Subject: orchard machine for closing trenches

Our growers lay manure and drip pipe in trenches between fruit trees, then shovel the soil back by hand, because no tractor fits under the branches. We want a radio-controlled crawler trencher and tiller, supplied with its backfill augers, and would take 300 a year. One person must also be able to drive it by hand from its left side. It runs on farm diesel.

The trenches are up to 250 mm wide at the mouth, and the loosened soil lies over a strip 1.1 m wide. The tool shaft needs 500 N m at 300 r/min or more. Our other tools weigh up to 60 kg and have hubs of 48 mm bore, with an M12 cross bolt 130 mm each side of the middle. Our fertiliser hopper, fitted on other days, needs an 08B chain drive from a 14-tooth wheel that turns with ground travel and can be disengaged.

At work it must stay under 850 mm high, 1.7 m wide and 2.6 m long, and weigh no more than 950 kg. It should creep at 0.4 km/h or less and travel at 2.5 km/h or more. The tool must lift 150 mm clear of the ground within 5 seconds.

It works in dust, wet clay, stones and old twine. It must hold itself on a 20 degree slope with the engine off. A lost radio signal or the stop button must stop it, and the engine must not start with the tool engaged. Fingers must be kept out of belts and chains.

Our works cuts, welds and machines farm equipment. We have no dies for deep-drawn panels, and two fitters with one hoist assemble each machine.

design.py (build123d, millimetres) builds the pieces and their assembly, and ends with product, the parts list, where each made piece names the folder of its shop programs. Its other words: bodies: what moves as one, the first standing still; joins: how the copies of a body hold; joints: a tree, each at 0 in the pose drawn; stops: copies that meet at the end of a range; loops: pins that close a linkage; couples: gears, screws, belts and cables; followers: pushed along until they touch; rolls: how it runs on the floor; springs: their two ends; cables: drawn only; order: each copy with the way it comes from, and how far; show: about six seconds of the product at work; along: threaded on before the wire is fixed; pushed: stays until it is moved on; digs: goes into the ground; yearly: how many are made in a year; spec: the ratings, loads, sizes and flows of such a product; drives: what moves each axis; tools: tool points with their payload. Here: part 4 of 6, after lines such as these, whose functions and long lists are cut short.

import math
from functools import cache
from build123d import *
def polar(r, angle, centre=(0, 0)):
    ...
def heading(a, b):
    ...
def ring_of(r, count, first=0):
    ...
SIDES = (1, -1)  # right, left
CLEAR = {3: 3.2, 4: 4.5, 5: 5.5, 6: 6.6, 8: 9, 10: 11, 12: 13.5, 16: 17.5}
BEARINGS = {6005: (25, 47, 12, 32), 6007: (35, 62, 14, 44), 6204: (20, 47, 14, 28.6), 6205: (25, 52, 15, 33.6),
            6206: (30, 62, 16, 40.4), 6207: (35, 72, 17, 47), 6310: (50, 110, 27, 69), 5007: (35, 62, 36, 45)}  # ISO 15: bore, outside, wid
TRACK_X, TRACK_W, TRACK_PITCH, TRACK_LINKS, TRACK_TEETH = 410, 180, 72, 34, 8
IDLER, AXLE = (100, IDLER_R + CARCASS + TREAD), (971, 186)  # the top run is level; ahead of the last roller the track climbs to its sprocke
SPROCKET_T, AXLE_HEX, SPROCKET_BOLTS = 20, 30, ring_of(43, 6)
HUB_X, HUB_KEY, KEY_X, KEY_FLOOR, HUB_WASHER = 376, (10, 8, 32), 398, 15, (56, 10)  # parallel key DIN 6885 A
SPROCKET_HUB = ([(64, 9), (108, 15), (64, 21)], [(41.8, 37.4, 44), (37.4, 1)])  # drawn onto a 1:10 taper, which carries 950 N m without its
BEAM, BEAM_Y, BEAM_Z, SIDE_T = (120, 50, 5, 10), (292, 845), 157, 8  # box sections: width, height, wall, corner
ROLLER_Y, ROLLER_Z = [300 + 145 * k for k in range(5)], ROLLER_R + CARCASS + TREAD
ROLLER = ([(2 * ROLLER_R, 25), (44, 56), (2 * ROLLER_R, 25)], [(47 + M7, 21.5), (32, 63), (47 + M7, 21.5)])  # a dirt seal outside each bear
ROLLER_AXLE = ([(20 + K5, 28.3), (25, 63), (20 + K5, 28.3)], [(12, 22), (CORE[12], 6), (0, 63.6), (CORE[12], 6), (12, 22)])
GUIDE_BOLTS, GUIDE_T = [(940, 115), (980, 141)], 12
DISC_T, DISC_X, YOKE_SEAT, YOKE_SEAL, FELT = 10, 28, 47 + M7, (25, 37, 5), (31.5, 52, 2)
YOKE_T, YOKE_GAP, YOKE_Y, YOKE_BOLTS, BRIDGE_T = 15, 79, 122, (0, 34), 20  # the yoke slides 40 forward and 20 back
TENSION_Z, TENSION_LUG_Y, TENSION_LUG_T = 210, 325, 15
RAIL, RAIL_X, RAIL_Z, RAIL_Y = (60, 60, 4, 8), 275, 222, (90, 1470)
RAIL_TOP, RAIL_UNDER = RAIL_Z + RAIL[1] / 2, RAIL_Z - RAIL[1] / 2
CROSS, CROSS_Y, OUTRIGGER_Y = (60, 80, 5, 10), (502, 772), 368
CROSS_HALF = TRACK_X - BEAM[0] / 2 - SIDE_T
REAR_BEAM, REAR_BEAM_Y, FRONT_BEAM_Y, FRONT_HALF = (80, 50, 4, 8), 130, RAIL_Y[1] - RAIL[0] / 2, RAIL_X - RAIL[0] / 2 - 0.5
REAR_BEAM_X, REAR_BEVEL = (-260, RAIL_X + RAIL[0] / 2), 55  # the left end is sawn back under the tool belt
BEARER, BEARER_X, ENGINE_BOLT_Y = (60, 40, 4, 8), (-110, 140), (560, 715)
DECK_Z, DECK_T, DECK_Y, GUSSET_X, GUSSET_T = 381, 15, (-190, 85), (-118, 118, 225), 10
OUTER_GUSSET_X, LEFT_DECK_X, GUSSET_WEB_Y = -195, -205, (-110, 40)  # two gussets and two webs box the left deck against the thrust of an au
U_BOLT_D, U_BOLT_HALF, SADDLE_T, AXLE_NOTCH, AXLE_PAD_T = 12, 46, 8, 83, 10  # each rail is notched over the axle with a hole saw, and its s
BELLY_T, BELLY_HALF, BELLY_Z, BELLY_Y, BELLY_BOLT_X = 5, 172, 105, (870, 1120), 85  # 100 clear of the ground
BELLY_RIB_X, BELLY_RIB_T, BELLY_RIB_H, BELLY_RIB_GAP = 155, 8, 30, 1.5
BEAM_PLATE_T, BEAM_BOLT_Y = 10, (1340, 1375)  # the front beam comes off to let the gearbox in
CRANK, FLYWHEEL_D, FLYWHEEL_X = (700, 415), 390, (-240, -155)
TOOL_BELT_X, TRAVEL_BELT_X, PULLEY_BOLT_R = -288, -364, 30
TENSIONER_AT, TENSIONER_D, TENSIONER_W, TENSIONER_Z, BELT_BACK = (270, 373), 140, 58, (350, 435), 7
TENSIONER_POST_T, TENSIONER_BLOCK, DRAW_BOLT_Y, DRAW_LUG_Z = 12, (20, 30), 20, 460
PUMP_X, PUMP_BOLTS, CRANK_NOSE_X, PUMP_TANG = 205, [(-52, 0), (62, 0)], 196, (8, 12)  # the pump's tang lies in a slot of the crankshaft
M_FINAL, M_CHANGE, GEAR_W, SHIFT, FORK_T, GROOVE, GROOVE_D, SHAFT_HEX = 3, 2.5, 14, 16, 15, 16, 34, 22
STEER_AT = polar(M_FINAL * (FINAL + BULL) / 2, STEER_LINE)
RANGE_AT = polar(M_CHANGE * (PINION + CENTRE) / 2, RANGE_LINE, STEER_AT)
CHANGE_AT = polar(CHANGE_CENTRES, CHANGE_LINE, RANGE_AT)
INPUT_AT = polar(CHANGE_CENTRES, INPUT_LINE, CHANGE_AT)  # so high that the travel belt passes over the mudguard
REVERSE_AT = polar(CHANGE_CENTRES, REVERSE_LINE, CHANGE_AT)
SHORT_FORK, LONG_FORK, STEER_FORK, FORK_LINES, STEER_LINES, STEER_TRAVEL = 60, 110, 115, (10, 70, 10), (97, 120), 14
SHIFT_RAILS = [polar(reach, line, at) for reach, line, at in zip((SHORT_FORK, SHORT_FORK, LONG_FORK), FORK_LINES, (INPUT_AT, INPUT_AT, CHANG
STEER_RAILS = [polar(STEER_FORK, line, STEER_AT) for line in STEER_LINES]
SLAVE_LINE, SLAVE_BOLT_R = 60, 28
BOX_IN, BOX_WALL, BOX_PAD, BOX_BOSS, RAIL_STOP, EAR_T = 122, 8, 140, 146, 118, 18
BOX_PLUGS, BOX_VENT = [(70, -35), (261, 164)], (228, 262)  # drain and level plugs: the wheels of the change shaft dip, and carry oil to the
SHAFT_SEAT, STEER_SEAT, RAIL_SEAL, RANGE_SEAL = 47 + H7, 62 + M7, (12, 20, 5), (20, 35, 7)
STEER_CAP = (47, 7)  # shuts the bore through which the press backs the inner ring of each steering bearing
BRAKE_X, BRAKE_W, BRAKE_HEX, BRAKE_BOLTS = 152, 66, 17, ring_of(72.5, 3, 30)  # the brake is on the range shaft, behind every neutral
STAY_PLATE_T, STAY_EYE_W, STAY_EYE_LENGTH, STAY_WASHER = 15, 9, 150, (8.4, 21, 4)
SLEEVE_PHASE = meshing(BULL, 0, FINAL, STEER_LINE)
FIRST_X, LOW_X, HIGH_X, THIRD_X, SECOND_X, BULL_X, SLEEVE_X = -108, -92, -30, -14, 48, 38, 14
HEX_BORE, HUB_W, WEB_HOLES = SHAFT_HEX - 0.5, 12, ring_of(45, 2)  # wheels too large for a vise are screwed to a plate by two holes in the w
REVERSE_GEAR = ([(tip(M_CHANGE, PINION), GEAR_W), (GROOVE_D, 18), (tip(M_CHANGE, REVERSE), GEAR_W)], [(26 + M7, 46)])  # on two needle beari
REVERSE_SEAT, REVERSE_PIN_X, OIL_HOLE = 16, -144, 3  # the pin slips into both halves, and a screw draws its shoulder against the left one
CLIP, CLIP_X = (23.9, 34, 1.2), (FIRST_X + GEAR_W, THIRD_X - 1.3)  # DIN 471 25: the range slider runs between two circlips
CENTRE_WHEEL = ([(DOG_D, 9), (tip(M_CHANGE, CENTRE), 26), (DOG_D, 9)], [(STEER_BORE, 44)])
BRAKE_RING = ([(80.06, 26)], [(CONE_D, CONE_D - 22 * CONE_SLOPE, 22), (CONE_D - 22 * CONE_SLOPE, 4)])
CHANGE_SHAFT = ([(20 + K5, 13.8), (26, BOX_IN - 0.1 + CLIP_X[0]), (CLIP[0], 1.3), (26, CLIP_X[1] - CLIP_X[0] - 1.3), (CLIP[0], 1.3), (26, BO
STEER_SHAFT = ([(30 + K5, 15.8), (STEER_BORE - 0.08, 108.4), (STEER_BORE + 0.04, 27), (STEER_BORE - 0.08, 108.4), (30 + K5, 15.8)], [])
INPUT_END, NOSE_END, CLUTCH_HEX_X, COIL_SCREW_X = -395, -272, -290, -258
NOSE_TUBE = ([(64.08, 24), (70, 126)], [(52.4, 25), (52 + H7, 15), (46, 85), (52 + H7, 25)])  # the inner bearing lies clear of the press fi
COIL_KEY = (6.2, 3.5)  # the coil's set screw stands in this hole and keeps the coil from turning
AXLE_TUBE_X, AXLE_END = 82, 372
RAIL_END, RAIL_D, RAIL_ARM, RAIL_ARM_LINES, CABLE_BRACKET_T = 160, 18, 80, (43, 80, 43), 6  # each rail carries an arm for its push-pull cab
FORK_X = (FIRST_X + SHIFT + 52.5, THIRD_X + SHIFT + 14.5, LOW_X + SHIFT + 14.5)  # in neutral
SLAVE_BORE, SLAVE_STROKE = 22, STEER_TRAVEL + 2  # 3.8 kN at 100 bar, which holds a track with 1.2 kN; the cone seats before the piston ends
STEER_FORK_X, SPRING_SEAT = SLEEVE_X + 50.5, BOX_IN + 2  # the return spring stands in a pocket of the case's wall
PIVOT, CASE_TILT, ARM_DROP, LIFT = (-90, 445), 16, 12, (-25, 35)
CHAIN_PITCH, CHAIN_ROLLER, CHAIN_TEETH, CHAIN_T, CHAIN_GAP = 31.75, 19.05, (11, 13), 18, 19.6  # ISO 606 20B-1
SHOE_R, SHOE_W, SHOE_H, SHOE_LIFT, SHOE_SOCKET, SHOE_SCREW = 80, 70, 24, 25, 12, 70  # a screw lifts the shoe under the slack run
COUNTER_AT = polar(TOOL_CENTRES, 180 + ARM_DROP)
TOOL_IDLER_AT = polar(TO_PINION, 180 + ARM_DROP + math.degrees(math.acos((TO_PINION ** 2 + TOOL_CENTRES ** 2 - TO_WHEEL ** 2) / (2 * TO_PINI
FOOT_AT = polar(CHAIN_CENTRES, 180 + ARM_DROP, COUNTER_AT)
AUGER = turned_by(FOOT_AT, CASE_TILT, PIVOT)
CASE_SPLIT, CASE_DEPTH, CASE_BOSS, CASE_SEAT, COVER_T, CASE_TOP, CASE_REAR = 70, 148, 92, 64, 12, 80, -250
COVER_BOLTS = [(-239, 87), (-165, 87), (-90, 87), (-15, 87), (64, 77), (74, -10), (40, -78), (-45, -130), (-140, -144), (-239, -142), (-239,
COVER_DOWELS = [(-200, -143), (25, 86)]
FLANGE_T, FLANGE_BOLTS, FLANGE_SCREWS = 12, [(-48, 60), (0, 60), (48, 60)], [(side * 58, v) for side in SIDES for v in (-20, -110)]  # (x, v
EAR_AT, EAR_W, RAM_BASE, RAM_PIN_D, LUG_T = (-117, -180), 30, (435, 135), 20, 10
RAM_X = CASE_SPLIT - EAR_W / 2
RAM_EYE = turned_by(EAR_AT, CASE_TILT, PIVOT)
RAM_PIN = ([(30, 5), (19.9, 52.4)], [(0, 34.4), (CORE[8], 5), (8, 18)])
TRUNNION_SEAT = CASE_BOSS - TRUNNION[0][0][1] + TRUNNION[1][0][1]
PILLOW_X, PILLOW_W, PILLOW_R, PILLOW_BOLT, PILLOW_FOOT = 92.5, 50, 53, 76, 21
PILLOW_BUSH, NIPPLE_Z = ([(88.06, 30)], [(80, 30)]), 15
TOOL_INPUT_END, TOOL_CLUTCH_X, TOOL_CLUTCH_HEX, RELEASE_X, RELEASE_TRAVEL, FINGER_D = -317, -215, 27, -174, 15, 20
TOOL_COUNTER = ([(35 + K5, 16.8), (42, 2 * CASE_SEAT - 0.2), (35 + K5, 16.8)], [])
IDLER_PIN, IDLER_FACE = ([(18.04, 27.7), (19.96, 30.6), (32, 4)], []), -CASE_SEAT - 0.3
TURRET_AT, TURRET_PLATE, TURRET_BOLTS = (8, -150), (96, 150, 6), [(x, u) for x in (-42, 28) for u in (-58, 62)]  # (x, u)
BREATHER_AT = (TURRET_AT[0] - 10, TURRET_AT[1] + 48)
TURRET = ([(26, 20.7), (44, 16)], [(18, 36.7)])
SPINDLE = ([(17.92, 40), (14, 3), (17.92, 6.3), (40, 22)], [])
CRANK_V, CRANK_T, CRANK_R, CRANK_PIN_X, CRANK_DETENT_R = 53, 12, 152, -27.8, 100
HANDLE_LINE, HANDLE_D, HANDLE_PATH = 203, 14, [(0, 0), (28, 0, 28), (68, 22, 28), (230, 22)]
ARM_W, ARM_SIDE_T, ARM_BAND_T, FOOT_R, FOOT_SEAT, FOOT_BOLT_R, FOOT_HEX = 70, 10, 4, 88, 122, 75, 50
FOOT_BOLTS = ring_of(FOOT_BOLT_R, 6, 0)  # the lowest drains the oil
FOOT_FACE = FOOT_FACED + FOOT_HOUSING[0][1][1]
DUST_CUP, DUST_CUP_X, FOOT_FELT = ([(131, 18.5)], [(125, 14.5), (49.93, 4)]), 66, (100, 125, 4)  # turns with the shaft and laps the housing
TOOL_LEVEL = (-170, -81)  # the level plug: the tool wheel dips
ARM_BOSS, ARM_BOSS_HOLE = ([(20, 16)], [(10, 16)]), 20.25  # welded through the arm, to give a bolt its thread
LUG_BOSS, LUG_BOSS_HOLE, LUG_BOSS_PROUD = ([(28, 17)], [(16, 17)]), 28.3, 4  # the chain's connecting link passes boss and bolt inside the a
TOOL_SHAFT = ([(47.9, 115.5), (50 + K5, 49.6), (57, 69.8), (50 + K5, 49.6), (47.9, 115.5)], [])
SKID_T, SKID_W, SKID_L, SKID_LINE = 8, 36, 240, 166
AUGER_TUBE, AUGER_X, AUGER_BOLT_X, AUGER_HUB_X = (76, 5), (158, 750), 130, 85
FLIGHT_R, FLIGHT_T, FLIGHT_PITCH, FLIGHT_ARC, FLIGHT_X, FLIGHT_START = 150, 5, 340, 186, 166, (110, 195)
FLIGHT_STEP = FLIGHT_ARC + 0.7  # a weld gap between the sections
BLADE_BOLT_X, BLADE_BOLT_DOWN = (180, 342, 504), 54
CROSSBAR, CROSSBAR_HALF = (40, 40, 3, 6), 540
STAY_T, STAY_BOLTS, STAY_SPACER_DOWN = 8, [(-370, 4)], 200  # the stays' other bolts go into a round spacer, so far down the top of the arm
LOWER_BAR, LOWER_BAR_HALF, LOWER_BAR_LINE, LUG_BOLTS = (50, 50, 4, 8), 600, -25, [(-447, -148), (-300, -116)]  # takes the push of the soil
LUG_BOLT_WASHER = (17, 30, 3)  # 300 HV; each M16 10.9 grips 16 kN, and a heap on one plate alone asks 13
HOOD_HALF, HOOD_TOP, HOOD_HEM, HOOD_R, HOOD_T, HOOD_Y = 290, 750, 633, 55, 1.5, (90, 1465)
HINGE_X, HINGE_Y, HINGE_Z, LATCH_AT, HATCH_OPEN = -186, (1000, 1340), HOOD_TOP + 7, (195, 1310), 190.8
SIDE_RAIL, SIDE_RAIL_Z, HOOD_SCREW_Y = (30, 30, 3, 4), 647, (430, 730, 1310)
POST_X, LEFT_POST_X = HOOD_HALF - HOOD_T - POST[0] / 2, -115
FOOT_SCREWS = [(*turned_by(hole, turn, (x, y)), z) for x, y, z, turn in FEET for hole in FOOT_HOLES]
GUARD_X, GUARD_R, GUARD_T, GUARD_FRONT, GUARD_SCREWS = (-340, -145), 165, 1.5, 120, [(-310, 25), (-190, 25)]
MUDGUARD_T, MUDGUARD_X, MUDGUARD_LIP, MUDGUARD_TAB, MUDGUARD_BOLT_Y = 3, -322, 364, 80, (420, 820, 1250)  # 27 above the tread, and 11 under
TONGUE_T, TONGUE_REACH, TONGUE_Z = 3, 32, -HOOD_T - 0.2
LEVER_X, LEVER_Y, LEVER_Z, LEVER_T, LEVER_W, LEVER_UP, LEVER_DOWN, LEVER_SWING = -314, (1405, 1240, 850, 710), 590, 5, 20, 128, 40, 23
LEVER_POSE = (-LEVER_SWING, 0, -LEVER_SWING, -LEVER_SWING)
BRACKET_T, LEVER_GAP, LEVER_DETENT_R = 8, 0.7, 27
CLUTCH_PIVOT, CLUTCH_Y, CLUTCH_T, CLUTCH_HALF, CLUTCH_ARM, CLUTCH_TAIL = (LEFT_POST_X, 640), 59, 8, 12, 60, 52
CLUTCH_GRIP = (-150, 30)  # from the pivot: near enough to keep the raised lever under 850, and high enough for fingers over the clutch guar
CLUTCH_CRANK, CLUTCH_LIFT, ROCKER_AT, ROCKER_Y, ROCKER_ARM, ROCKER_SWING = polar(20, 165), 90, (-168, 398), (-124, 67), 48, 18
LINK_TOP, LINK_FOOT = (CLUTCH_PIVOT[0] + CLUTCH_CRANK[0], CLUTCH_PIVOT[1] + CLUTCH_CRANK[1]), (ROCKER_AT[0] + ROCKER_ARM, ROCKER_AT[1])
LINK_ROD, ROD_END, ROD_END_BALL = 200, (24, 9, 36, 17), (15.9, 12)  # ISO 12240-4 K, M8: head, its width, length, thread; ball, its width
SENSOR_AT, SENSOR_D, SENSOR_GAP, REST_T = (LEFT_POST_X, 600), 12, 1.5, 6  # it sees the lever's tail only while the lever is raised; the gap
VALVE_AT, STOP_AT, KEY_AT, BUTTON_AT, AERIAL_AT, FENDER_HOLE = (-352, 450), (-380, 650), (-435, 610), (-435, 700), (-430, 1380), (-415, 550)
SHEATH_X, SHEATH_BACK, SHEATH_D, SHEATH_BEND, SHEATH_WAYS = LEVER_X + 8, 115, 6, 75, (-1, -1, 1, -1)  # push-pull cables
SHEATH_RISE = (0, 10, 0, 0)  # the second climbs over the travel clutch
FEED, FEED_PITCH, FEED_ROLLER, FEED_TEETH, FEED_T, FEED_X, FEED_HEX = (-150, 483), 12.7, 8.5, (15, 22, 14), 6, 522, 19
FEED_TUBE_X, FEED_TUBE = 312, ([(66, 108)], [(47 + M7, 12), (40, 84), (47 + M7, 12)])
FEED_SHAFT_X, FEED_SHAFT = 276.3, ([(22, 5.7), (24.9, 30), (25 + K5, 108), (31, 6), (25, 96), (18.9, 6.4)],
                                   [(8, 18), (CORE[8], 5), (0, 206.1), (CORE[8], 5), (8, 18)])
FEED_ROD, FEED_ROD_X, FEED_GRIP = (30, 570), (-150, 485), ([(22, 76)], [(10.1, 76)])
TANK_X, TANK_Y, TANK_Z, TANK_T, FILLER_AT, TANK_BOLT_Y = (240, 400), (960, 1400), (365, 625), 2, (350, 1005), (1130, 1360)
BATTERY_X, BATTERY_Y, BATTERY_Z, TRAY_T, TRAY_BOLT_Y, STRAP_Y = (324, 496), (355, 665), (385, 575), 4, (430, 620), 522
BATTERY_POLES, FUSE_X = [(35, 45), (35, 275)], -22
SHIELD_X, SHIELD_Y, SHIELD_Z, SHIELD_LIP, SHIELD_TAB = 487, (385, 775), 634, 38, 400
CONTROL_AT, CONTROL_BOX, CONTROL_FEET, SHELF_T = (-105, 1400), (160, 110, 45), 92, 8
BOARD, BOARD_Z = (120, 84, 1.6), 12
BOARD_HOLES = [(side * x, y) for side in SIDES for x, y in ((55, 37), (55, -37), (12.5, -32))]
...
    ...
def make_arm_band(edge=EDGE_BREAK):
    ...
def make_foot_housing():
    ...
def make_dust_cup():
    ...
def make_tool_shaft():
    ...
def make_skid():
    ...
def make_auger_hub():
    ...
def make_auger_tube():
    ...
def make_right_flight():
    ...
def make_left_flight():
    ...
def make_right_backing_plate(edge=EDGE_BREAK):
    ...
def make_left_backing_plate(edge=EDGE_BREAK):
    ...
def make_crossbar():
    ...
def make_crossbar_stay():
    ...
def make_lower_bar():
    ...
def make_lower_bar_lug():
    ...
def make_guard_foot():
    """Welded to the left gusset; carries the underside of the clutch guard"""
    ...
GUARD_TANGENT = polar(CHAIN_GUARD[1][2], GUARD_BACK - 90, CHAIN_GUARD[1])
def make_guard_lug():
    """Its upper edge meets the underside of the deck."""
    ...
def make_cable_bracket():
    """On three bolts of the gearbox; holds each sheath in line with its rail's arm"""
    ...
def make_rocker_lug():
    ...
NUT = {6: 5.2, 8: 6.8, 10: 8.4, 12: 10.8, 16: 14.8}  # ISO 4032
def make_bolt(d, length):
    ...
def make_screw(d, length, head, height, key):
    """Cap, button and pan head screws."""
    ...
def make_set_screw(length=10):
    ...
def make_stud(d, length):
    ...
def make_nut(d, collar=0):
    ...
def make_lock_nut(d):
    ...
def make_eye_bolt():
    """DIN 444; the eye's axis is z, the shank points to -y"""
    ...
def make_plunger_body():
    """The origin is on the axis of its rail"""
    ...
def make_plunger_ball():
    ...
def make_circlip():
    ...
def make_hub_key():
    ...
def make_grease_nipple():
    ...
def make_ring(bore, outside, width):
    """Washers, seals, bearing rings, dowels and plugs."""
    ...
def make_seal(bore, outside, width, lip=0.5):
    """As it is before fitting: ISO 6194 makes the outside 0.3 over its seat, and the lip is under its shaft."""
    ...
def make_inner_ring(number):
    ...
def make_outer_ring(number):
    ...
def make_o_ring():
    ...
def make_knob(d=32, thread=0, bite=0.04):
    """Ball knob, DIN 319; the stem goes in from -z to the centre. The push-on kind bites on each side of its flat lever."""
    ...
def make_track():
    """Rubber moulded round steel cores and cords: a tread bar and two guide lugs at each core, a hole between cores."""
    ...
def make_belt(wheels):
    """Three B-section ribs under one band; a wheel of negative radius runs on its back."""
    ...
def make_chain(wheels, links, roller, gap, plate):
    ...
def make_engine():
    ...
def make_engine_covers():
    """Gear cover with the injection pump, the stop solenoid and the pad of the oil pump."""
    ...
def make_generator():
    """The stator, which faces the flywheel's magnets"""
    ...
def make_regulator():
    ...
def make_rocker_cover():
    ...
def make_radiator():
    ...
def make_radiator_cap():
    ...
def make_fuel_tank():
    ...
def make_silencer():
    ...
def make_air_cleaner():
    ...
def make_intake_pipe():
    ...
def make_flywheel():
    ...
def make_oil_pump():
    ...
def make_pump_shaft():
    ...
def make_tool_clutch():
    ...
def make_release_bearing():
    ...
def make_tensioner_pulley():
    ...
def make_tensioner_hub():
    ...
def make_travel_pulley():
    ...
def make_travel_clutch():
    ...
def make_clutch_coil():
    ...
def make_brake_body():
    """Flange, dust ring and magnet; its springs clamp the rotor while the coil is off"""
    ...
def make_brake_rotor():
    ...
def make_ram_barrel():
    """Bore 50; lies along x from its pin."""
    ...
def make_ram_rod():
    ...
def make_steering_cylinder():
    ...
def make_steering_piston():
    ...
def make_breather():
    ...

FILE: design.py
def make_latch_knob():
    with BuildPart() as p:
        turned([(12, HOOD_T + 2.1 - TONGUE_Z), (36, 3), (36, 26, 3)], at=Pos(0, 0, TONGUE_Z), edge=0.3)
        block(-4, 4, -4, 4, TONGUE_Z - TONGUE_T, TONGUE_Z)
        holes(6, [(0, 0)], TONGUE_Z - TONGUE_T, TONGUE_Z - TONGUE_T + 10)
    return p.part


def make_panel_switch(head, height):
    """For a 22 mm panel hole, IEC 60947-5-1."""
    with BuildPart() as p:
        turned([(20, 27), (22, 12), (30, 8), (18, 8), (head, height)], at=Pos(0, 0, -39), edge=0.5)
    return p.part


def make_switch_nut():
    with BuildPart() as p:
        pad(hexagon(27), 0, 5)
        holes(22, [(0, 0)])
    return p.part


def make_control_box():
    w, l, h = CONTROL_BOX
    with BuildPart() as p:
        block(-w / 2, w / 2, -l / 2, l / 2, 0, h, 8)
        pad(slot((-CONTROL_FEET, 0), (CONTROL_FEET, 0), 24), 0, 4)
        block(3 - w / 2, w / 2 - 3, 3 - l / 2, l / 2 - 3, 3, h, 5, Mode.SUBTRACT)
        pad([disc(12, at) for at in LID_SCREWS], 3, h)
        pad([disc(7, at) for at in BOARD_HOLES], 3, BOARD_Z)
        holes(4, LID_SCREWS, h - 12, h)
        holes(3, BOARD_HOLES, 4, BOARD_Z)
        holes(CLEAR[6], ring_of(CONTROL_FEET, 2), -1, 5)
        for x in GLAND_X:
            rod((x, 2 - l / 2, GLAND_Z), (x, -18 - l / 2, GLAND_Z), 19)
            rod((x, 5 - l / 2, GLAND_Z), (x, -20 - l / 2, GLAND_Z), 10, Mode.SUBTRACT)
    return p.part


def make_control_lid():
    w, l, h = CONTROL_BOX
    with BuildPart() as p:
        block(-w / 2, w / 2, -l / 2, l / 2, 0, 4, 8)
        holes(CLEAR[4], LID_SCREWS)
    return p.part


def make_receiver():
    with BuildPart() as p:
        block(-30, 30, -20, 20, 0, 18, 4)
        rod((18, -20, 9), (18, -30, 9), 8)
    return p.part


# ---- Places
def across(x, y=0, z=0, turn=0, way=1):
    """Own z along +x (way 1) or -x; own x along +y, then turned toward +z."""
    return Pos(x, y, z) * Rot(turn, 0, 0) * ACROSS.location * Rot(180 * (way < 0), 0, 0)


def facing(y, x=0, z=0):
    """Own z along -y, own y up."""
    return Pos(x, y, z) * UPRIGHT.location


def along(y, x=0, z=0):
    """Own z along +y, own y up."""
    return Pos(x, y, z) * Rot(0, 0, 180) * UPRIGHT.location


def in_box(x, at=(0, 0), turn=0, way=1):
    return across(x, AXLE[0] + at[0], AXLE[1] + at[1], turn, way)


def on_arm(x, at=(0, 0), turn=0, way=1):
    return Pos(0, *PIVOT) * Rot(CASE_TILT, 0, 0) * across(x, *at, turn, way)


def lying(side, x, thickness):
    """Where a plate starts whose inner face is x from the middle."""
    return x if side > 0 else -x - thickness


def copies(piece, places):
    return [at * piece for at in places]


OUTWARD = Rot(-90, 0, 0)  # own z along the holder's y
ENGINE = Pos(0, *CRANK)
DRAW_BOLT = (TENSIONER_POST_X + TENSIONER_POST_T + TENSIONER_BLOCK[0] / 2, TENSIONER_AT[0] + DRAW_BOLT_Y)
ROLLERS = [(side * TRACK_X, y, ROLLER_Z) for side in SIDES for y in ROLLER_Y]
ROLLER_BEARINGS = [across(x + way * ROLLER[1][1][1] / 2, y, z, way=way) for x, y, z in ROLLERS for way in SIDES]
IDLER_BEARINGS = [across(side * TRACK_X + way * YOKE_GAP / 2, *IDLER, way=way) for side in SIDES for way in SIDES]
IDLER_SEALS = [at * Pos(0, 0, BEARINGS[6005][2] + 0.3) for at in IDLER_BEARINGS]
STEER_BEARINGS = [in_box(side * BOX_IN, STEER_AT, way=side) for side in SIDES]
SHAFT_BEARINGS = [in_box(side * BOX_IN, at, way=side) for at in (RANGE_AT, CHANGE_AT) for side in SIDES] + [in_box(BOX_IN, INPUT_AT)]
NOSE_BEARINGS = [in_box(x, INPUT_AT, way=-1) for x in (-BOX_IN - 25, NOSE_END + 25)]
AXLE_BEARINGS = [in_box(side * x, way=side) for side in SIDES for x in (AXLE_TUBE_X, AXLE_END - 26)]
TRUNNION_BEARING, PULLEY_BEARING = (on_arm(side * (TRUNNION_SEAT - BEARINGS[number][2]), way=side) for side, number in zip(SIDES, (6007, 5007)))
PILLOWS = [Pos(0, *PIVOT) * Rot(0, 0, 180 * (side < 0)) * across(PILLOW_X) for side in SIDES]
COUNTER_BEARINGS = [on_arm(side * CASE_SEAT, COUNTER_AT, way=side) for side in SIDES]
FOOT_BEARINGS = [on_arm(side * ARM_W / 2, FOOT_AT, way=side) for side in SIDES]
DUST_CUPS = [on_arm(side * DUST_CUP_X, FOOT_AT, way=side) for side in SIDES]
FEED_BEARINGS = [across(FEED_TUBE_X + x, *FEED) for x in (0, length_of(FEED_TUBE) - 12)]
FIRST_WHEELS = [in_box(x + GEAR_W, at, way=-1) for x, at in ((FIRST_X, CHANGE_AT), (LOW_X, RANGE_AT))]
RAIL_POSE = (2 * SHIFT, SHIFT, 0)
RAIL_ARMS = [in_box(RAIL_END + pose - SHIFT, at, line) for pose, at, line in zip(RAIL_POSE, SHIFT_RAILS, RAIL_ARM_LINES)]
SHIFT_RODS = [in_box(pose - SHIFT - RAIL_END, at) for pose, at in zip(RAIL_POSE, SHIFT_RAILS)]
FORKS = [in_box(x + pose - SHIFT, at, line) for x, pose, at, line in zip(FORK_X, RAIL_POSE, (INPUT_AT, INPUT_AT, CHANGE_AT), FORK_LINES)]
PLUNGERS = [in_box(0) * wall.location for wall in PLUNGER_HOLES]
SPACED = GEAR_W + HUB_W + 0.05  # from the face of a wheel to the spacer behind its hub
RAIL_SEALS = [in_box(side * BOX_PAD, at, way=-side) for side in SIDES for at in sealed_rails(side)]
STAY_FOOT = Pos(EAR_T + STAY_EYE_W / 2, AXLE[0] + STAY_EAR[0], STAY_UNDER)
BELLY_SEATS = [Pos(*at, z - BELLY_T) * Rot(180, 0, 0) for at, z in zip(BELLY_BOLTS, [RAIL_UNDER - CROSS[1]] * 2 + [STAY_UNDER] * 2)]
SLAVES = [in_box(-side * BOX_PAD, at, SLAVE_LINE, -side) for side, at in zip(SIDES, STEER_RAILS)]
AXLE_ENDS, HALF_SHAFTS, HUBS = ([in_box(side * x, way=side * way) for side in SIDES] for x, way in ((BULL_X, -1), (HALF_SHAFT_X, 1), (HUB_X, 1)))
HUB_ENDS = [at * Pos(0, 0, length_of(SPROCKET_HUB)) for at in HUBS]
CLUTCH_END, TOOL_END = in_box(INPUT_END - 0.3, INPUT_AT, way=-1), on_arm(TOOL_INPUT_END, way=-1)
RAM_PINS = [across(RAM_X - 31.2, *at) for at in (RAM_BASE, RAM_EYE)]
FEED_ENDS = [across(FEED_X + FEED_T, *IDLER), across(FEED_SHAFT_X - 0.3, *FEED, way=-1), across(FEED_SHAFT_X + length_of(FEED_SHAFT), *FEED)]
SMALL_ENDS = [CLUTCH_END, *(at * Pos(0, 0, length_of(RAM_PIN)) for at in RAM_PINS), *FEED_ENDS, in_box(-BOX_BOSS, REVERSE_AT, way=-1)]
CASE_BACK, CASE_ROOF = on_arm(CASE_SPLIT) * REAR_FACE.location, on_arm(CASE_SPLIT) * TOP_FACE.location

TURRET_TOP = CASE_ROOF * Pos(*TURRET_AT, TURRET_PLATE[2])
SHIFT_CRANK = CASE_ROOF * Pos(*TURRET_AT, CRANK_V - CASE_TOP) * Rot(0, 0, CRANK_SWING[0])
SHIFT_HANDLE = TURRET_TOP * Rot(0, 0, HANDLE_LINE) * Pos(20, 0, 27) * Rot(90, 0, 0)
RAM_LINE = heading(RAM_BASE, RAM_EYE)
SHOE_DOWN = on_arm(0) * SHOE_FRAME.location
ARM_FACE = ARM_W / 2 + ARM_SIDE_T
LUG_FACE = ARM_FACE + LUG_BOSS_PROUD
LUG_SEATS = [on_arm(side * (LUG_FACE + LUG_T), at, way=side) for side in SIDES for at in LUG_BOLTS]
BAR = across(0, AUGER[0] + CROSSBAR_AT[0], AUGER[1] + CROSSBAR_AT[1], BLADE_WAY)
BLADE_SCREWS = [side * x for side in SIDES for x in BLADE_BOLT_X]
FLIGHTS = [[across(side * (FLIGHT_X + FLIGHT_PITCH * FLIGHT_STEP / 360 * (k + 0.5)), *AUGER, start - FLIGHT_STEP * (k + 0.5), side) for k in range(3)]
           for side, start in zip(SIDES, FLIGHT_START)]
LEVERS = [across(LEVER_X - LEVER_T, y, LEVER_Z, pose) for y, pose in zip(LEVER_Y, LEVER_POSE)]
SHEATHS = [Pos(SHEATH_X, y, LEVER_Z - LEVER_DOWN) * Rot(way * rise, 0, 0) for y, way, rise in zip(LEVER_Y, SHEATH_WAYS, SHEATH_RISE)]
DETENTS = [across(LEVER_X, y, LEVER_Z + LEVER_DETENT_R) for y in LEVER_Y] + [CASE_ROOF * Pos(*CRANK_DETENT_AT, CRANK_V + CRANK_T - CASE_TOP)]
FLIP = Rot(180, 0, 0)
LATCH = Pos(*LATCH_AT, HOOD_TOP)
LINK_Y, LINK_LENGTH = CLUTCH_Y - STAY_WASHER[2] - ROD_END_BALL[1] / 2, math.dist(LINK_FOOT, LINK_TOP)
ROD_ENDS = [Pos(a[0], LINK_Y, a[1]) * Rot(0, 90 - heading(a, b), 0) for a, b in ((LINK_TOP, LINK_FOOT), (LINK_FOOT, LINK_TOP))]
CLUTCH_SPINDLE_AT = along(CLUTCH_Y, *CLUTCH_PIVOT)
CLUTCH_HANDLE_AT = facing(CLUTCH_Y, *CLUTCH_PIVOT) * Pos(*CLUTCH_GRIP)
SENSOR = along(CLUTCH_Y + CLUTCH_T + SENSOR_GAP, *SENSOR_AT)
ROCKER_PIN_AT = along(ROCKER_Y[0] - 12.85, *ROCKER_AT)
GUARD_FACE = Pos(0, *GUARD_TANGENT) * Rot(GUARD_BACK + 180, 0, 0)
ROD_GUIDES = [across(x - 3, *FEED_ROD) for x in (POST_X, LEFT_POST_X + 11)]
FEED_GRIP_AT = across(FEED_ROD_X[1] - length_of(FEED_GRIP), *FEED_ROD)
CONTROL = Pos(*CONTROL_AT, RAIL_TOP + SHELF_T)
SWITCHES = (STOP_AT, KEY_AT, BUTTON_AT, AERIAL_AT)
TERMINALS = [Pos(BATTERY_X[0] + x, BATTERY_Y[0] + y, BATTERY_Z[1] + 6) for x, y in BATTERY_POLES]
HOOD_SCREWS = [across(side * (HOOD_HALF + HOOD_T * (side > 0 and y < SHIELD_Y[1])), y, SIDE_RAIL_Z, way=side) for side in SIDES for y in HOOD_SCREW_Y]

if __name__ == "__main__":
    assembly = Compound(children=[
        along(RAIL_Y[0], RAIL_X, RAIL_Z) * make_right_rail(),  # Right rail-1
        along(RAIL_Y[0], -RAIL_X, RAIL_Z) * make_left_rail(),  # Left rail-1
        *copies(make_cross_member(), [across(-CROSS_HALF, y, RAIL_UNDER - CROSS[1] / 2) for y in CROSS_Y]),  # Cross member
        *copies(make_outrigger(), [across(side * CROSS_HALF, OUTRIGGER_Y, RAIL_UNDER - CROSS[1] / 2, way=-side) for side in SIDES]),  # Outrigger
        across(REAR_BEAM_X[0], REAR_BEAM_Y, RAIL_TOP + REAR_BEAM[1] / 2) * make_rear_beam(),  # Rear beam-1
        across(-FRONT_HALF, FRONT_BEAM_Y, RAIL_Z) * make_front_beam(),  # Front beam-1
        *copies(make_beam_plate(), [Pos(0, 0, RAIL_UNDER - BEAM_PLATE_T * (side > 0)) * Rot(0, 180 * (side < 0), 0) for side in SIDES]),  # Beam plate
        *copies(make_bolt(10, 90), [Pos(side * RAIL_X, y, RAIL_UNDER - BEAM_PLATE_T) * Rot(180, 0, 0) for side in SIDES for y in BEAM_BOLT_Y]),  # Beam bolt
        *copies(make_lock_nut(10), [Pos(side * RAIL_X, y, RAIL_TOP) for side in SIDES for y in BEAM_BOLT_Y]),  # Beam nut
        *copies(make_engine_bearer(), [along(CROSS_Y[0] - CROSS[0] / 2, x, RAIL_UNDER + BEARER[1] / 2) for x in BEARER_X]),  # Engine bearer
        *copies(make_beam_sleeve(), [Pos(side * RAIL_X, y, RAIL_UNDER) for side in SIDES for y in BEAM_BOLT_Y]),  # Beam sleeve
        *copies(make_axle_pad(), [Pos(side * RAIL_X, AXLE[0], RAIL_TOP) for side in SIDES]),  # Axle pad
        *copies(make_engine_sleeve(), [Pos(x, y, RAIL_UNDER) for x in BEARER_X for y in ENGINE_BOLT_Y]),  # Engine sleeve
        *copies(make_thread_boss(), [Pos(*at) * FLIP for at in FOOT_SCREWS]
                + [across(RAIL_X + RAIL[0] / 2, y, RAIL_Z, way=-1) for y in TRAY_BOLT_Y + TANK_BOLT_Y]
                + [Pos(*at, RAIL_UNDER - CROSS[1]) for at in BELLY_BOLTS[:2]] + [across(-RAIL_X - RAIL[0] / 2, y, RAIL_Z) for y in MUDGUARD_BOLT_Y]),  # Thread boss
        *copies(make_small_thread_boss(), [across(side * (HOOD_HALF - HOOD_T), y, SIDE_RAIL_Z, way=-side) for side in SIDES for y in HOOD_SCREW_Y]),  # Small thread boss
        *copies(make_track_beam(), [along(BEAM_Y[0], side * TRACK_X, BEAM_Z) for side in SIDES]),  # Track beam
        *copies(make_inner_plate(), [across(lying(side, CROSS_HALF, SIDE_T)) for side in SIDES]),  # Inner plate
        *copies(make_outer_plate(), [across(lying(side, TRACK_X + BEAM[0] / 2, SIDE_T)) for side in SIDES]),  # Outer plate
        *copies(make_tension_lug(), [along(TENSION_LUG_Y, side * TRACK_X, TENSION_Z) for side in SIDES]),  # Tension lug
        *copies(make_gusset(), [across(x - GUSSET_T / 2) for x in GUSSET_X]),  # Gusset
        across(OUTER_GUSSET_X - GUSSET_T / 2) * make_outer_gusset(),  # Outer gusset-1
        *copies(make_gusset_web(), [facing(y) for y in GUSSET_WEB_Y]),  # Gusset web
        Pos(0, 0, DECK_Z - DECK_T) * make_right_deck(),  # Right deck-1
        Pos(0, 0, DECK_Z - DECK_T) * make_left_deck(),  # Left deck-1
        *copies(make_ram_lug(), [across(RAM_X + lying(side, EAR_W / 2 + 1, LUG_T), *RAM_BASE) for side in SIDES]),  # Ram lug
        *copies(make_axle_saddle(), [in_box(side * RAIL_X + lying(way, RAIL[0] / 2, SADDLE_T)) for side in SIDES for way in SIDES]),  # Axle saddle
        Pos(0, 0, STAY_UNDER) * make_gearbox_stay(),  # Gearbox stay-1
        Pos(*CONTROL_AT, RAIL_TOP) * make_control_shelf(),  # Control shelf-1
        Pos() * make_belly_plate(),  # Belly plate-1
        *copies(make_belly_rib(), [across(lying(side, BELLY_RIB_X, BELLY_RIB_T)) for side in SIDES]),  # Belly rib
        *copies(make_ring(8.4, 16, 1.6), BELLY_SEATS),  # Belly washer
        *copies(make_bolt(8, 20), [at * Pos(0, 0, 1.6) for at in BELLY_SEATS]),  # Belly bolt
        in_box(EAR_T, STAY_EAR) * make_eye_bolt(),  # Stay eye bolt-1
        *copies(make_ring(*STAY_WASHER), [STAY_FOOT * Pos(0, 0, STAY_PLATE_T), STAY_FOOT * FLIP]),  # Stay washer
        *copies(make_lock_nut(8), [STAY_FOOT * Pos(0, 0, STAY_PLATE_T + STAY_WASHER[2]), STAY_FOOT * FLIP * Pos(0, 0, STAY_WASHER[2])]),  # Stay nut
        *copies(make_rocker_lug(), [facing(y, *ROCKER_AT) for y in (ROCKER_Y[0] - 0.5, ROCKER_Y[1] + 8.5)]),  # Rocker lug
        GUARD_FACE * Pos(0, 0, -6) * make_guard_lug(),  # Guard lug-1
        Pos(0, 0, PIVOT[1] - GUARD_R + GUARD_T) * make_guard_foot(),  # Guard foot-1

        *copies(make_roller(), [across(x - 53, y, z) for x, y, z in ROLLERS]),  # Roller
        *copies(make_roller_axle(), [across(x - length_of(ROLLER_AXLE) / 2, y, z) for x, y, z in ROLLERS]),  # Roller axle
        *copies(make_inner_ring(6204), ROLLER_BEARINGS),  # Roller bearing inner
        *copies(make_outer_ring(6204), ROLLER_BEARINGS),  # Roller bearing outer
        *copies(make_seal(20, 47, 7), [at * Pos(0, 0, 14.5) for at in ROLLER_BEARINGS]),  # Roller seal
        *copies(make_bolt(12, 25), [across(x + way * (BEAM[0] / 2 + SIDE_T), y, z, way=way) for x, y, z in ROLLERS for way in SIDES]),  # Roller bolt
        *copies(make_track_guide(), [across(lying(side, TRACK_X + BEAM[0] / 2 - GUIDE_T, GUIDE_T)) for side in SIDES]),  # Track guide
        *copies(make_bolt(10, 20), [across(side * (TRACK_X + BEAM[0] / 2 + SIDE_T), *at, way=side) for side in SIDES for at in GUIDE_BOLTS]),  # Guide bolt
        *copies(make_idler_disc(), [across(side * TRACK_X + lying(way, DISC_X, DISC_T), *IDLER) for side in SIDES for way in SIDES]),  # Idler disc
        across(TRACK_X - YOKE_GAP / 2 - 12, *IDLER) * make_feed_axle(),  # Feed axle-1
        across(-TRACK_X - YOKE_GAP / 2 - 12, *IDLER) * make_idler_shaft(),  # Idler shaft-1
        *copies(make_inner_ring(6005), IDLER_BEARINGS),  # Idler bearing inner
        *copies(make_outer_ring(6005), IDLER_BEARINGS),  # Idler bearing outer
        IDLER_SEALS[0] * make_seal(*YOKE_SEAL),  # Idler seal-1
        *copies(make_seal(0, *YOKE_SEAL[1:]), IDLER_SEALS[1:]),  # Idler cap
        *copies(make_ring(*FELT), [at * Pos(0, 0, -FELT[2]) for at in IDLER_BEARINGS]),  # Idler felt
        *copies(make_right_yoke_arm(), IDLER_BEARINGS[::2]),  # Right yoke arm
        *copies(make_left_yoke_arm(), IDLER_BEARINGS[1::2]),  # Left yoke arm
        *copies(make_yoke_bridge(), [along(IDLER[0] + YOKE_Y, side * TRACK_X, IDLER[1]) for side in SIDES]),  # Yoke bridge
        *copies(make_bolt(10, 30), [across(side * TRACK_X + way * (YOKE_GAP / 2 + YOKE_T), IDLER[0] + YOKE_Y + BRIDGE_T / 2, IDLER[1] + v, way=way)
                                    for side in SIDES for way in SIDES for v in YOKE_BOLTS]),  # Yoke bolt
        *copies(make_stud(16, 170), [along(TENSION_LUG_Y + 50, side * TRACK_X, TENSION_Z) for side in SIDES]),  # Tension screw
        *copies(make_nut(16), [along(TENSION_LUG_Y + y, side * TRACK_X, TENSION_Z) for side in SIDES for y in (-NUT[16], TENSION_LUG_T)]),  # Tension nut
        *copies(make_track(), [across(side * TRACK_X) for side in SIDES]),  # Track

        in_box(0) * make_right_case(),  # Right case-1
        in_box(0) * make_left_case(),  # Left case-1
        *copies(make_ring(0, 8, 20), [in_box(-10, at) for at in BOX_DOWELS] + [on_arm(CASE_SPLIT - 10, at) for at in COVER_DOWELS]),  # Case dowel
        *copies(make_bolt(8, 35), [in_box(EAR_T, at) for at in BOX_BOLTS if at not in (STAY_EAR, *BRACKET_EARS)]),  # Case bolt
        *copies(make_bolt(8, 40), [in_box(EAR_T + CABLE_BRACKET_T, at) for at in BRACKET_EARS]),  # Bracket bolt
        in_box(EAR_T + STAY_EYE_W, STAY_EAR) * make_bolt(8, 45),  # Stay bolt-1
        *copies(make_bolt(16, 20), [in_box(BOX_PAD, at) for at in BOX_PLUGS] + [on_arm(CASE_SPLIT + COVER_T, TOOL_LEVEL)]),  # Oil plug
        *copies(make_inner_ring(6206), STEER_BEARINGS),  # Steering bearing inner
        *copies(make_outer_ring(6206), STEER_BEARINGS),  # Steering bearing outer
        *copies(make_seal(0, *STEER_CAP), [in_box(side * (BOX_BOSS + 2), STEER_AT, way=-side) for side in SIDES]),  # Steering cap
        *copies(make_inner_ring(6204), SHAFT_BEARINGS),  # Shaft bearing inner
        *copies(make_outer_ring(6204), SHAFT_BEARINGS),  # Shaft bearing outer
        in_box(-BOX_IN, INPUT_AT, way=-1) * make_nose_tube(),  # Nose tube-1
        in_box(EAR_T) * make_cable_bracket(),  # Cable bracket-1
        *copies(make_inner_ring(6205), NOSE_BEARINGS),  # Nose bearing inner
        *copies(make_outer_ring(6205), NOSE_BEARINGS),  # Nose bearing outer
        in_box(NOSE_END, INPUT_AT) * make_seal(25, 52, 10),  # Nose seal-1
        in_box(INPUT_END, INPUT_AT) * make_input_shaft(),  # Input shaft-1
        in_box(-length_of(CHANGE_SHAFT) / 2, CHANGE_AT) * make_change_shaft(),  # Change shaft-1
        in_box(-length_of(CHANGE_SHAFT) / 2, RANGE_AT) * make_range_shaft(),  # Range shaft-1
        in_box(BOX_PAD, RANGE_AT) * make_seal(*RANGE_SEAL),  # Range seal-1
        in_box(BRAKE_X, RANGE_AT) * make_brake_body(),  # Brake body-1
        in_box(BRAKE_X, RANGE_AT) * make_brake_rotor(),  # Brake rotor-1
        *copies(make_bolt(8, 80), [in_box(BRAKE_X + BRAKE_W, at) for at in BRAKE_SEATS]),  # Brake bolt
        in_box(-length_of(STEER_SHAFT) / 2, STEER_AT) * make_steering_shaft(),  # Steering shaft-1
        *copies(make_first_wheel(), FIRST_WHEELS),  # First wheel
        in_box(SECOND_X, CHANGE_AT) * make_second_wheel(),  # Second wheel-1
        in_box(THIRD_X, CHANGE_AT) * make_third_wheel(),  # Third wheel-1
        in_box(HIGH_X + GEAR_W, RANGE_AT, way=-1) * make_high_wheel(),  # High wheel-1
        in_box(0.05 - BOX_IN, CHANGE_AT) * make_thrust_ring(),  # Thrust ring-1
        in_box(0.05 - BOX_IN, RANGE_AT) * make_short_spacer(),  # Short spacer-1
        in_box(THIRD_X + SPACED, CHANGE_AT) * make_middle_spacer(),  # Middle spacer-1
        in_box(SECOND_X + SPACED, CHANGE_AT) * make_long_spacer(),  # Long spacer-1
        in_box(LOW_X + GEAR_W + 0.05, RANGE_AT) * make_range_spacer(),  # Range spacer-1
        *copies(make_circlip(), [in_box(x + 0.05, CHANGE_AT) for x in CLIP_X]),  # Circlip
        in_box(FIRST_X + RAIL_POSE[0], INPUT_AT) * make_first_slider(),  # First slider-1
        in_box(THIRD_X + SHIFT, INPUT_AT) * make_top_slider(),  # Top slider-1
        in_box(LOW_X, CHANGE_AT) * make_range_slider(),  # Range slider-1
        in_box(FIRST_X, REVERSE_AT) * make_reverse_gear(),  # Reverse gear-1
        *copies(make_ring(20, 26, 20), [in_box(FIRST_X + z, REVERSE_AT) for z in (0, length_of(REVERSE_GEAR) - 20)]),  # Reverse bearing
        in_box(REVERSE_PIN_X, REVERSE_AT) * make_reverse_pin(),  # Reverse pin-1
        SHIFT_RODS[0] * make_first_rail(),  # First rail-1
        SHIFT_RODS[1] * make_top_rail(),  # Top rail-1
        SHIFT_RODS[2] * make_range_rail(),  # Range rail-1
        *copies(make_rail_arm(), RAIL_ARMS),  # Rail arm
        *copies(make_bolt(6, 16), [at * Pos(0, 0, 6) for at in RAIL_ARMS]),  # Rail arm bolt
        *copies(make_plunger_body(), PLUNGERS),  # Plunger body
        *copies(make_plunger_ball(), PLUNGERS),  # Plunger ball
        *copies(make_seal(*RAIL_SEAL, 1), RAIL_SEALS),  # Rail seal
        *copies(make_short_fork(), FORKS[:2]),  # Short fork
        FORKS[2] * make_long_fork(),  # Long fork-1
        *copies(make_steering_fork(), [in_box(side * STEER_FORK_X, STEER_AT, line, side) for side, line in zip(SIDES, STEER_LINES)]),  # Steering fork
        in_box(-length_of(CENTRE_WHEEL) / 2, STEER_AT, SLEEVE_PHASE) * make_centre_wheel(),  # Centre wheel-1
        *copies(make_steering_sleeve(), [in_box(side * SLEEVE_X, STEER_AT, SLEEVE_PHASE, side) for side in SIDES]),  # Steering sleeve
        *copies(make_brake_ring(), [in_box(side * (BOX_IN - length_of(BRAKE_RING)), STEER_AT, way=side) for side in SIDES]),  # Brake ring
        *copies(make_steering_rail(), [in_box(-side * (BOX_PAD + SLAVE_STROKE), at, way=side) for side, at in zip(SIDES, STEER_RAILS)]),  # Steering rail
        *copies(make_steering_spring(), [in_box(side * (STEER_FORK_X + FORK_T), at, way=side) for side, at in zip(SIDES, STEER_RAILS)]),  # Steering spring
        *copies(make_steering_cylinder(), SLAVES),  # Steering cylinder
        *copies(make_steering_piston(), SLAVES),  # Steering piston
        *copies(make_bolt(8, 20), [at * Pos(x, y, 8) for at in SLAVES for x, y in ring_of(SLAVE_BOLT_R, 2)]),  # Steering cylinder bolt
        *copies(make_axle_tube(), [in_box(side * AXLE_TUBE_X, way=side) for side in SIDES]),  # Axle tube
        *copies(make_inner_ring(6007), AXLE_BEARINGS),  # Axle bearing inner
        *copies(make_outer_ring(6007), AXLE_BEARINGS),  # Axle bearing outer
        *copies(make_seal(42, 62, 10), [in_box(side * AXLE_END, way=-side) for side in SIDES]),  # Axle seal
        *copies(make_half_shaft(), HALF_SHAFTS),  # Half shaft
        *copies(make_hub_key(), HALF_SHAFTS),  # Hub key
        *copies(make_sprocket_hub(), HUBS),  # Sprocket hub
        *copies(make_hub_washer(), HUB_ENDS),  # Hub washer
        *copies(make_bolt(16, 35), [at * Pos(0, 0, HUB_WASHER[1]) for at in HUB_ENDS]),  # Hub bolt
        *copies(make_bull_gear(), [in_box(side * BULL_X, way=side) for side in SIDES]),  # Bull gear
        *copies(make_track_sprocket(), [in_box(side * TRACK_X - SPROCKET_T / 2) for side in SIDES]),  # Track sprocket
        *copies(make_bolt(10, 35), [in_box(side * (TRACK_X + SPROCKET_T / 2), at, way=side) for side in SIDES for at in SPROCKET_BOLTS]),  # Sprocket bolt
        *copies(make_end_washer(), AXLE_ENDS + [TOOL_END]),  # End washer
        *copies(make_bolt(12, 25), [at * Pos(0, 0, 5) for at in AXLE_ENDS + [TOOL_END]]),  # End bolt
        *copies(make_small_end_washer(), SMALL_ENDS),  # Small end washer
        *copies(make_bolt(8, 20), [at * Pos(0, 0, 5) for at in SMALL_ENDS]),  # Small end bolt
        in_box(0, INPUT_AT) * make_clutch_coil(),  # Clutch coil-1
        in_box(COIL_SCREW_X, INPUT_AT) * Pos(0, NOSE_TUBE[0][1][0] / 2 - COIL_KEY[1] + 16, 0) * OUTWARD * make_set_screw(16),  # Coil set screw-1
        in_box(0, INPUT_AT) * make_travel_clutch(),  # Travel clutch-1
        in_box(0, INPUT_AT) * make_travel_pulley(),  # Travel pulley-1
        *copies(make_u_bolt(), [in_box(side * RAIL_X) for side in SIDES]),  # U bolt
        *copies(make_lock_nut(12), [Pos(side * RAIL_X, y, RAIL_TOP + AXLE_PAD_T) for side in SIDES for y in U_BOLT_Y]),  # U bolt nut

        ENGINE * make_engine(),  # Engine-1
        ENGINE * make_engine_covers(),  # Gear cover-1
        ENGINE * make_generator(),  # Generator-1
        ENGINE * make_regulator(),  # Regulator-1
        ENGINE * make_rocker_cover(),  # Rocker cover-1
        ENGINE * make_radiator(),  # Radiator-1
        ENGINE * make_radiator_cap(),  # Radiator cap-1
        ENGINE * make_fuel_tank(),  # Fuel tank-1
        ENGINE * make_silencer(),  # Silencer-1
        ENGINE * make_intake_pipe(),  # Intake pipe-1
        ENGINE * make_air_cleaner(),  # Air cleaner-1

        across(0, *CRANK) * make_flywheel(),  # Flywheel-1
        *copies(make_bolt(12, 80), [Pos(x, y, RAIL_UNDER) * Rot(180, 0, 0) for x in BEARER_X for y in ENGINE_BOLT_Y]),  # Engine bolt
        *copies(make_ring(13, 24, 2.5), [Pos(x, y, RAIL_UNDER + BEARER[1] + 20) for x in BEARER_X for y in ENGINE_BOLT_Y]),  # Engine washer
        *copies(make_lock_nut(12), [Pos(x, y, RAIL_UNDER + BEARER[1] + 22.5) for x in BEARER_X for y in ENGINE_BOLT_Y]),  # Engine nut
        across(FLYWHEEL_X[0], *CRANK, way=-1) * make_engine_pulley(),  # Engine pulley-1
        *copies(make_bolt(12, 35), [across(FLYWHEEL_X[0] - 14, *CRANK, way=-1) * Pos(*at) for at in ring_of(PULLEY_BOLT_R, 3)]),  # Pulley bolt
        across(TOOL_BELT_X) * make_belt(TOOL_BELT),  # Tool belt-1
        across(TENSIONER_POST_X, TENSIONER_AT[0]) * make_tensioner_post(),  # Tensioner post-1
        Pos(DRAW_BOLT[0], TENSIONER_AT[0], DRAW_LUG_Z) * make_draw_lug(),  # Draw lug-1
        across(TENSIONER_POST_X + TENSIONER_POST_T, *TENSIONER_AT) * make_tensioner_block(),  # Tensioner block-1
        Pos(*DRAW_BOLT, DRAW_LUG_Z + LUG_T) * make_bolt(10, 140),  # Draw bolt-1
        across(TOOL_BELT_X, *TENSIONER_AT) * make_tensioner_pulley(),  # Tensioner pulley-1
        across(TENSIONER_POST_X - TENSIONER_HUB, *TENSIONER_AT) * make_tensioner_hub(),  # Tensioner hub-1
        across(TENSIONER_POST_X - TENSIONER_HUB, *TENSIONER_AT, way=-1) * make_bolt(16, 100),  # Tensioner bolt-1
        across(TRAVEL_BELT_X) * make_belt(TRAVEL_BELT),  # Travel belt-1
        across(PUMP_X, *CRANK) * make_oil_pump(),  # Oil pump-1
        across(PUMP_X, *CRANK) * make_pump_shaft(),  # Pump shaft-1
        *copies(make_bolt(8, 25), [across(PUMP_X + 12, *CRANK) * Pos(*at) for at in PUMP_BOLTS]),  # Pump bolt

        on_arm(CASE_SPLIT) * make_tool_case(),  # Tool case-1
        on_arm(CASE_SPLIT) * make_tool_cover(),  # Tool cover-1
        *copies(make_bolt(8, 25), [on_arm(CASE_SPLIT + COVER_T, at) for at in COVER_BOLTS]),  # Cover bolt
        *copies(make_trunnion(), [on_arm(side * (CASE_BOSS - 26), way=side) for side in SIDES]),  # Trunnion
        TRUNNION_BEARING * make_inner_ring(6007),  # Trunnion bearing inner-1
        TRUNNION_BEARING * make_outer_ring(6007),  # Trunnion bearing outer-1
        PULLEY_BEARING * make_inner_ring(5007),  # Pulley bearing inner-1
        PULLEY_BEARING * make_outer_ring(5007),  # Pulley bearing outer-1
        on_arm(-126, way=-1) * make_seal(35, 58, 10),  # Trunnion seal-1
        on_arm(126) * make_seal(0, 58, 4),  # Trunnion cap-1
        *copies(make_pillow_block(), PILLOWS),  # Pillow block
        *copies(make_pillow_bush(), PILLOWS),  # Pillow bush
        *copies(make_grease_nipple(), [at * Pos(0, PILLOW_R - 0.25, NIPPLE_Z) * OUTWARD for at in PILLOWS]),  # Grease nipple
        *copies(make_bolt(12, 35), [Pos(side * (PILLOW_X + PILLOW_W / 2), PIVOT[0] + way * PILLOW_BOLT, DECK_Z + PILLOW_FOOT) for side in SIDES for way in SIDES]),  # Pillow bolt
        on_arm(TOOL_INPUT_END + 0.3) * make_tool_input_shaft(),  # Tool input shaft-1
        on_arm(-CASE_SEAT) * make_tool_pinion(),  # Tool pinion-1
        on_arm(-CASE_SEAT, TOOL_IDLER_AT) * make_tool_idler(),  # Tool idler-1
        on_arm(-CASE_SEAT, TOOL_IDLER_AT) * make_ring(20, 26, 30),  # Needle bearing-1
        on_arm(IDLER_FACE - IDLER_PIN[0][0][1], TOOL_IDLER_AT) * make_tool_idler_pin(),  # Tool idler pin-1
        on_arm(0) * make_tool_clutch(),  # Tool clutch-1
        on_arm(0) * make_release_bearing(),  # Release bearing-1
        on_arm(-length_of(TOOL_COUNTER) / 2, COUNTER_AT) * make_tool_countershaft(),  # Tool countershaft-1
        *copies(make_inner_ring(6207), COUNTER_BEARINGS),  # Counter bearing inner
        *copies(make_outer_ring(6207), COUNTER_BEARINGS),  # Counter bearing outer
        on_arm(0.1 - CASE_SEAT, COUNTER_AT) * make_tool_wheel(),  # Tool wheel-1
        on_arm(-CHAIN_T / 2, COUNTER_AT) * make_top_sprocket(),  # Top sprocket-1
        on_arm(CHAIN_T / 2 + 0.1, COUNTER_AT) * make_counter_spacer(),  # Counter spacer-1
        on_arm(0) * make_chain([*TOOL_CHAIN, SHOE], TOOL_LINKS, CHAIN_ROLLER, CHAIN_GAP, 10),  # Tool chain-1
        on_arm(-CHAIN_T / 2, polar(SHOE_R, BAND_WAY + 90, SHOE), BAND_WAY) * make_chain_shoe(),  # Chain shoe-1
        SHOE_DOWN * Pos(0, 0, SHOE_H - SHOE_SOCKET - 0.1 + SHOE_SCREW) * make_bolt(10, SHOE_SCREW),  # Shoe screw-1
        SHOE_DOWN * Pos(0, 0, SHOE_FLOOR + length_of(ARM_BOSS)) * make_nut(10),  # Shoe nut-1
        CASE_ROOF * make_turret_plate(),  # Turret plate-1
        TURRET_TOP * Pos(0, 0, -TURRET[0][0][1]) * make_turret(),  # Turret-1
        SHIFT_CRANK * Pos(0, 0, SPINDLE[0][0][1] + 1.5) * make_o_ring(),  # Turret seal-1
        *copies(make_bolt(6, 16), [CASE_ROOF * Pos(*at, TURRET_PLATE[2]) for at in TURRET_SCREWS]),  # Turret bolt
        *copies(make_breather(), [CASE_ROOF * Pos(*BREATHER_AT, TURRET_PLATE[2]), in_box(BOX_PAD, BOX_VENT)]),  # Breather
        SHIFT_CRANK * make_shift_spindle(),  # Shift spindle-1
        SHIFT_CRANK * make_shift_crank(),  # Shift crank-1
        SHIFT_CRANK * Pos(0, CRANK_R, CRANK_T - 40) * make_ring(0, 12, 40),  # Shift pin-1
        SHIFT_CRANK * Pos(-16, 0, CRANK_T / 2) * Rot(0, 90, 0) * make_ring(0, 6, 32),  # Crank pin-1
        SHIFT_HANDLE * make_shift_handle(),  # Shift handle-1
        SHIFT_HANDLE * Pos(*HANDLE_PATH[-1]) * Rot(0, 90, 0) * make_knob(34, HANDLE_D),  # Shift knob-1
        CASE_BACK * make_arm_flange(),  # Arm flange-1
        *copies(make_bolt(10, 25), [CASE_BACK * Pos(*at, FLANGE_T) for at in FLANGE_BOLTS]),  # Flange bolt
        *copies(make_screw(10, 25, 16, 10, 8), [CASE_BACK * Pos(*at, FLANGE_T) for at in FLANGE_SCREWS]),  # Flange screw
        *copies(make_flange_rib(), [on_arm(lying(side, 21, ARM_SIDE_T)) for side in SIDES]),  # Flange rib
        on_arm(ARM_W / 2) * make_right_arm_side(),  # Right arm side-1
        on_arm(-ARM_FACE) * make_left_arm_side(),  # Left arm side-1
        *copies(make_lug_boss(), [on_arm(side * LUG_FACE, at, way=-side) for side in SIDES for at in LUG_BOLTS]),  # Lug boss
        *copies(make_arm_boss(), [on_arm(side * ARM_FACE, at, way=-side) for side in SIDES for at in STAY_BOLTS] + [SHOE_DOWN * Pos(0, 0, SHOE_FLOOR)]),  # Arm boss
        on_arm(-ARM_FACE, STAY_SPACER_AT) * make_stay_spacer(),  # Stay spacer-1
        on_arm(0) * make_arm_band(),  # Arm band-1
        *copies(make_foot_housing(), FOOT_BEARINGS),  # Foot housing
        *copies(make_inner_ring(6310), FOOT_BEARINGS),  # Foot bearing inner
        *copies(make_outer_ring(6310), FOOT_BEARINGS),  # Foot bearing outer
        *copies(make_seal(50, 72, 10), [at * Pos(0, 0, 31) for at in FOOT_BEARINGS]),  # Foot seal
        *copies(make_ring(*FOOT_FELT), [at * Pos(0, 0, DUST_CUP[1][0][1] - FOOT_FELT[2]) for at in DUST_CUPS]),  # Foot felt
        *copies(make_dust_cup(), DUST_CUPS),  # Dust cup
        *copies(make_bolt(8, 20), [at * Pos(*hole, FOOT_FACE) for at in FOOT_BEARINGS for hole in FOOT_BOLTS if at is FOOT_BEARINGS[1] or hole not in FOOT_BOLTS[2:4]]),  # Foot bolt
        FOOT_BEARINGS[0] * Pos(0, 0, FOOT_FACE) * make_skid(),  # Skid-1
        *copies(make_bolt(8, 30), [FOOT_BEARINGS[0] * Pos(*hole, FOOT_FACE + SKID_T) for hole in FOOT_BOLTS[2:4]]),  # Skid bolt
        on_arm(-length_of(TOOL_SHAFT) / 2, FOOT_AT) * make_tool_shaft(),  # Tool shaft-1
        on_arm(-CHAIN_T / 2, FOOT_AT) * make_foot_sprocket(),  # Foot sprocket-1
        *copies(make_foot_spacer(), [on_arm(side * (CHAIN_T / 2 + 0.1), FOOT_AT, way=side) for side in SIDES]),  # Foot spacer
        across(RAM_X, *RAM_BASE, RAM_LINE) * make_ram_barrel(),  # Ram barrel-1
        across(RAM_X, *RAM_EYE, RAM_LINE) * make_ram_rod(),  # Ram rod-1
        *copies(make_ram_pin(), RAM_PINS),  # Ram pin

        *copies(make_auger_hub(), [on_arm(side * AUGER_HUB_X, FOOT_AT, way=side) for side in SIDES]),  # Auger hub
        *copies(make_auger_tube(), [on_arm(side * AUGER_X[0], FOOT_AT, way=side) for side in SIDES]),  # Auger tube
        *copies(make_right_flight(), FLIGHTS[0]),  # Right flight
        *copies(make_left_flight(), FLIGHTS[1]),  # Left flight
        *copies(make_bolt(12, 80), [on_arm(side * AUGER_BOLT_X, FOOT_AT) * Pos(0, 30, 0) * OUTWARD for side in SIDES]),  # Auger bolt
        *copies(make_lock_nut(12), [on_arm(side * AUGER_BOLT_X, FOOT_AT, 180) * Pos(0, 30, 0) * OUTWARD for side in SIDES]),  # Auger nut
        BAR * Pos(0, 0, -CROSSBAR_HALF) * make_crossbar(),  # Crossbar-1
        *copies(make_crossbar_sleeve(), [BAR * Pos(0, -CROSSBAR[1] / 2, x) * OUTWARD for x in BLADE_SCREWS]),  # Crossbar sleeve
        *copies(make_crossbar_stay(), [on_arm(lying(side, ARM_FACE, STAY_T)) for side in SIDES]),  # Crossbar stay
        *copies(make_bolt(10, 25), [on_arm(side * (ARM_FACE + STAY_T), at, way=side) for side in SIDES for at in STAY_HOLES]),  # Crossbar bolt
        across(-LOWER_BAR_HALF, AUGER[0] + LOWER_BAR_AT[0], AUGER[1] + LOWER_BAR_AT[1], LOWER_BAR_LINE) * make_lower_bar(),  # Lower bar-1
        *copies(make_lower_bar_lug(), [on_arm(lying(side, LUG_FACE, LUG_T)) for side in SIDES]),  # Lower bar lug
        *copies(make_ring(*LUG_BOLT_WASHER), LUG_SEATS),  # Lug washer
        *copies(make_bolt(16, 30), [at * Pos(0, 0, LUG_BOLT_WASHER[2]) for at in LUG_SEATS]),  # Lug bolt
        across(0, *AUGER) * make_right_backing_plate(),  # Right backing plate-1
        across(0, *AUGER) * make_left_backing_plate(),  # Left backing plate-1
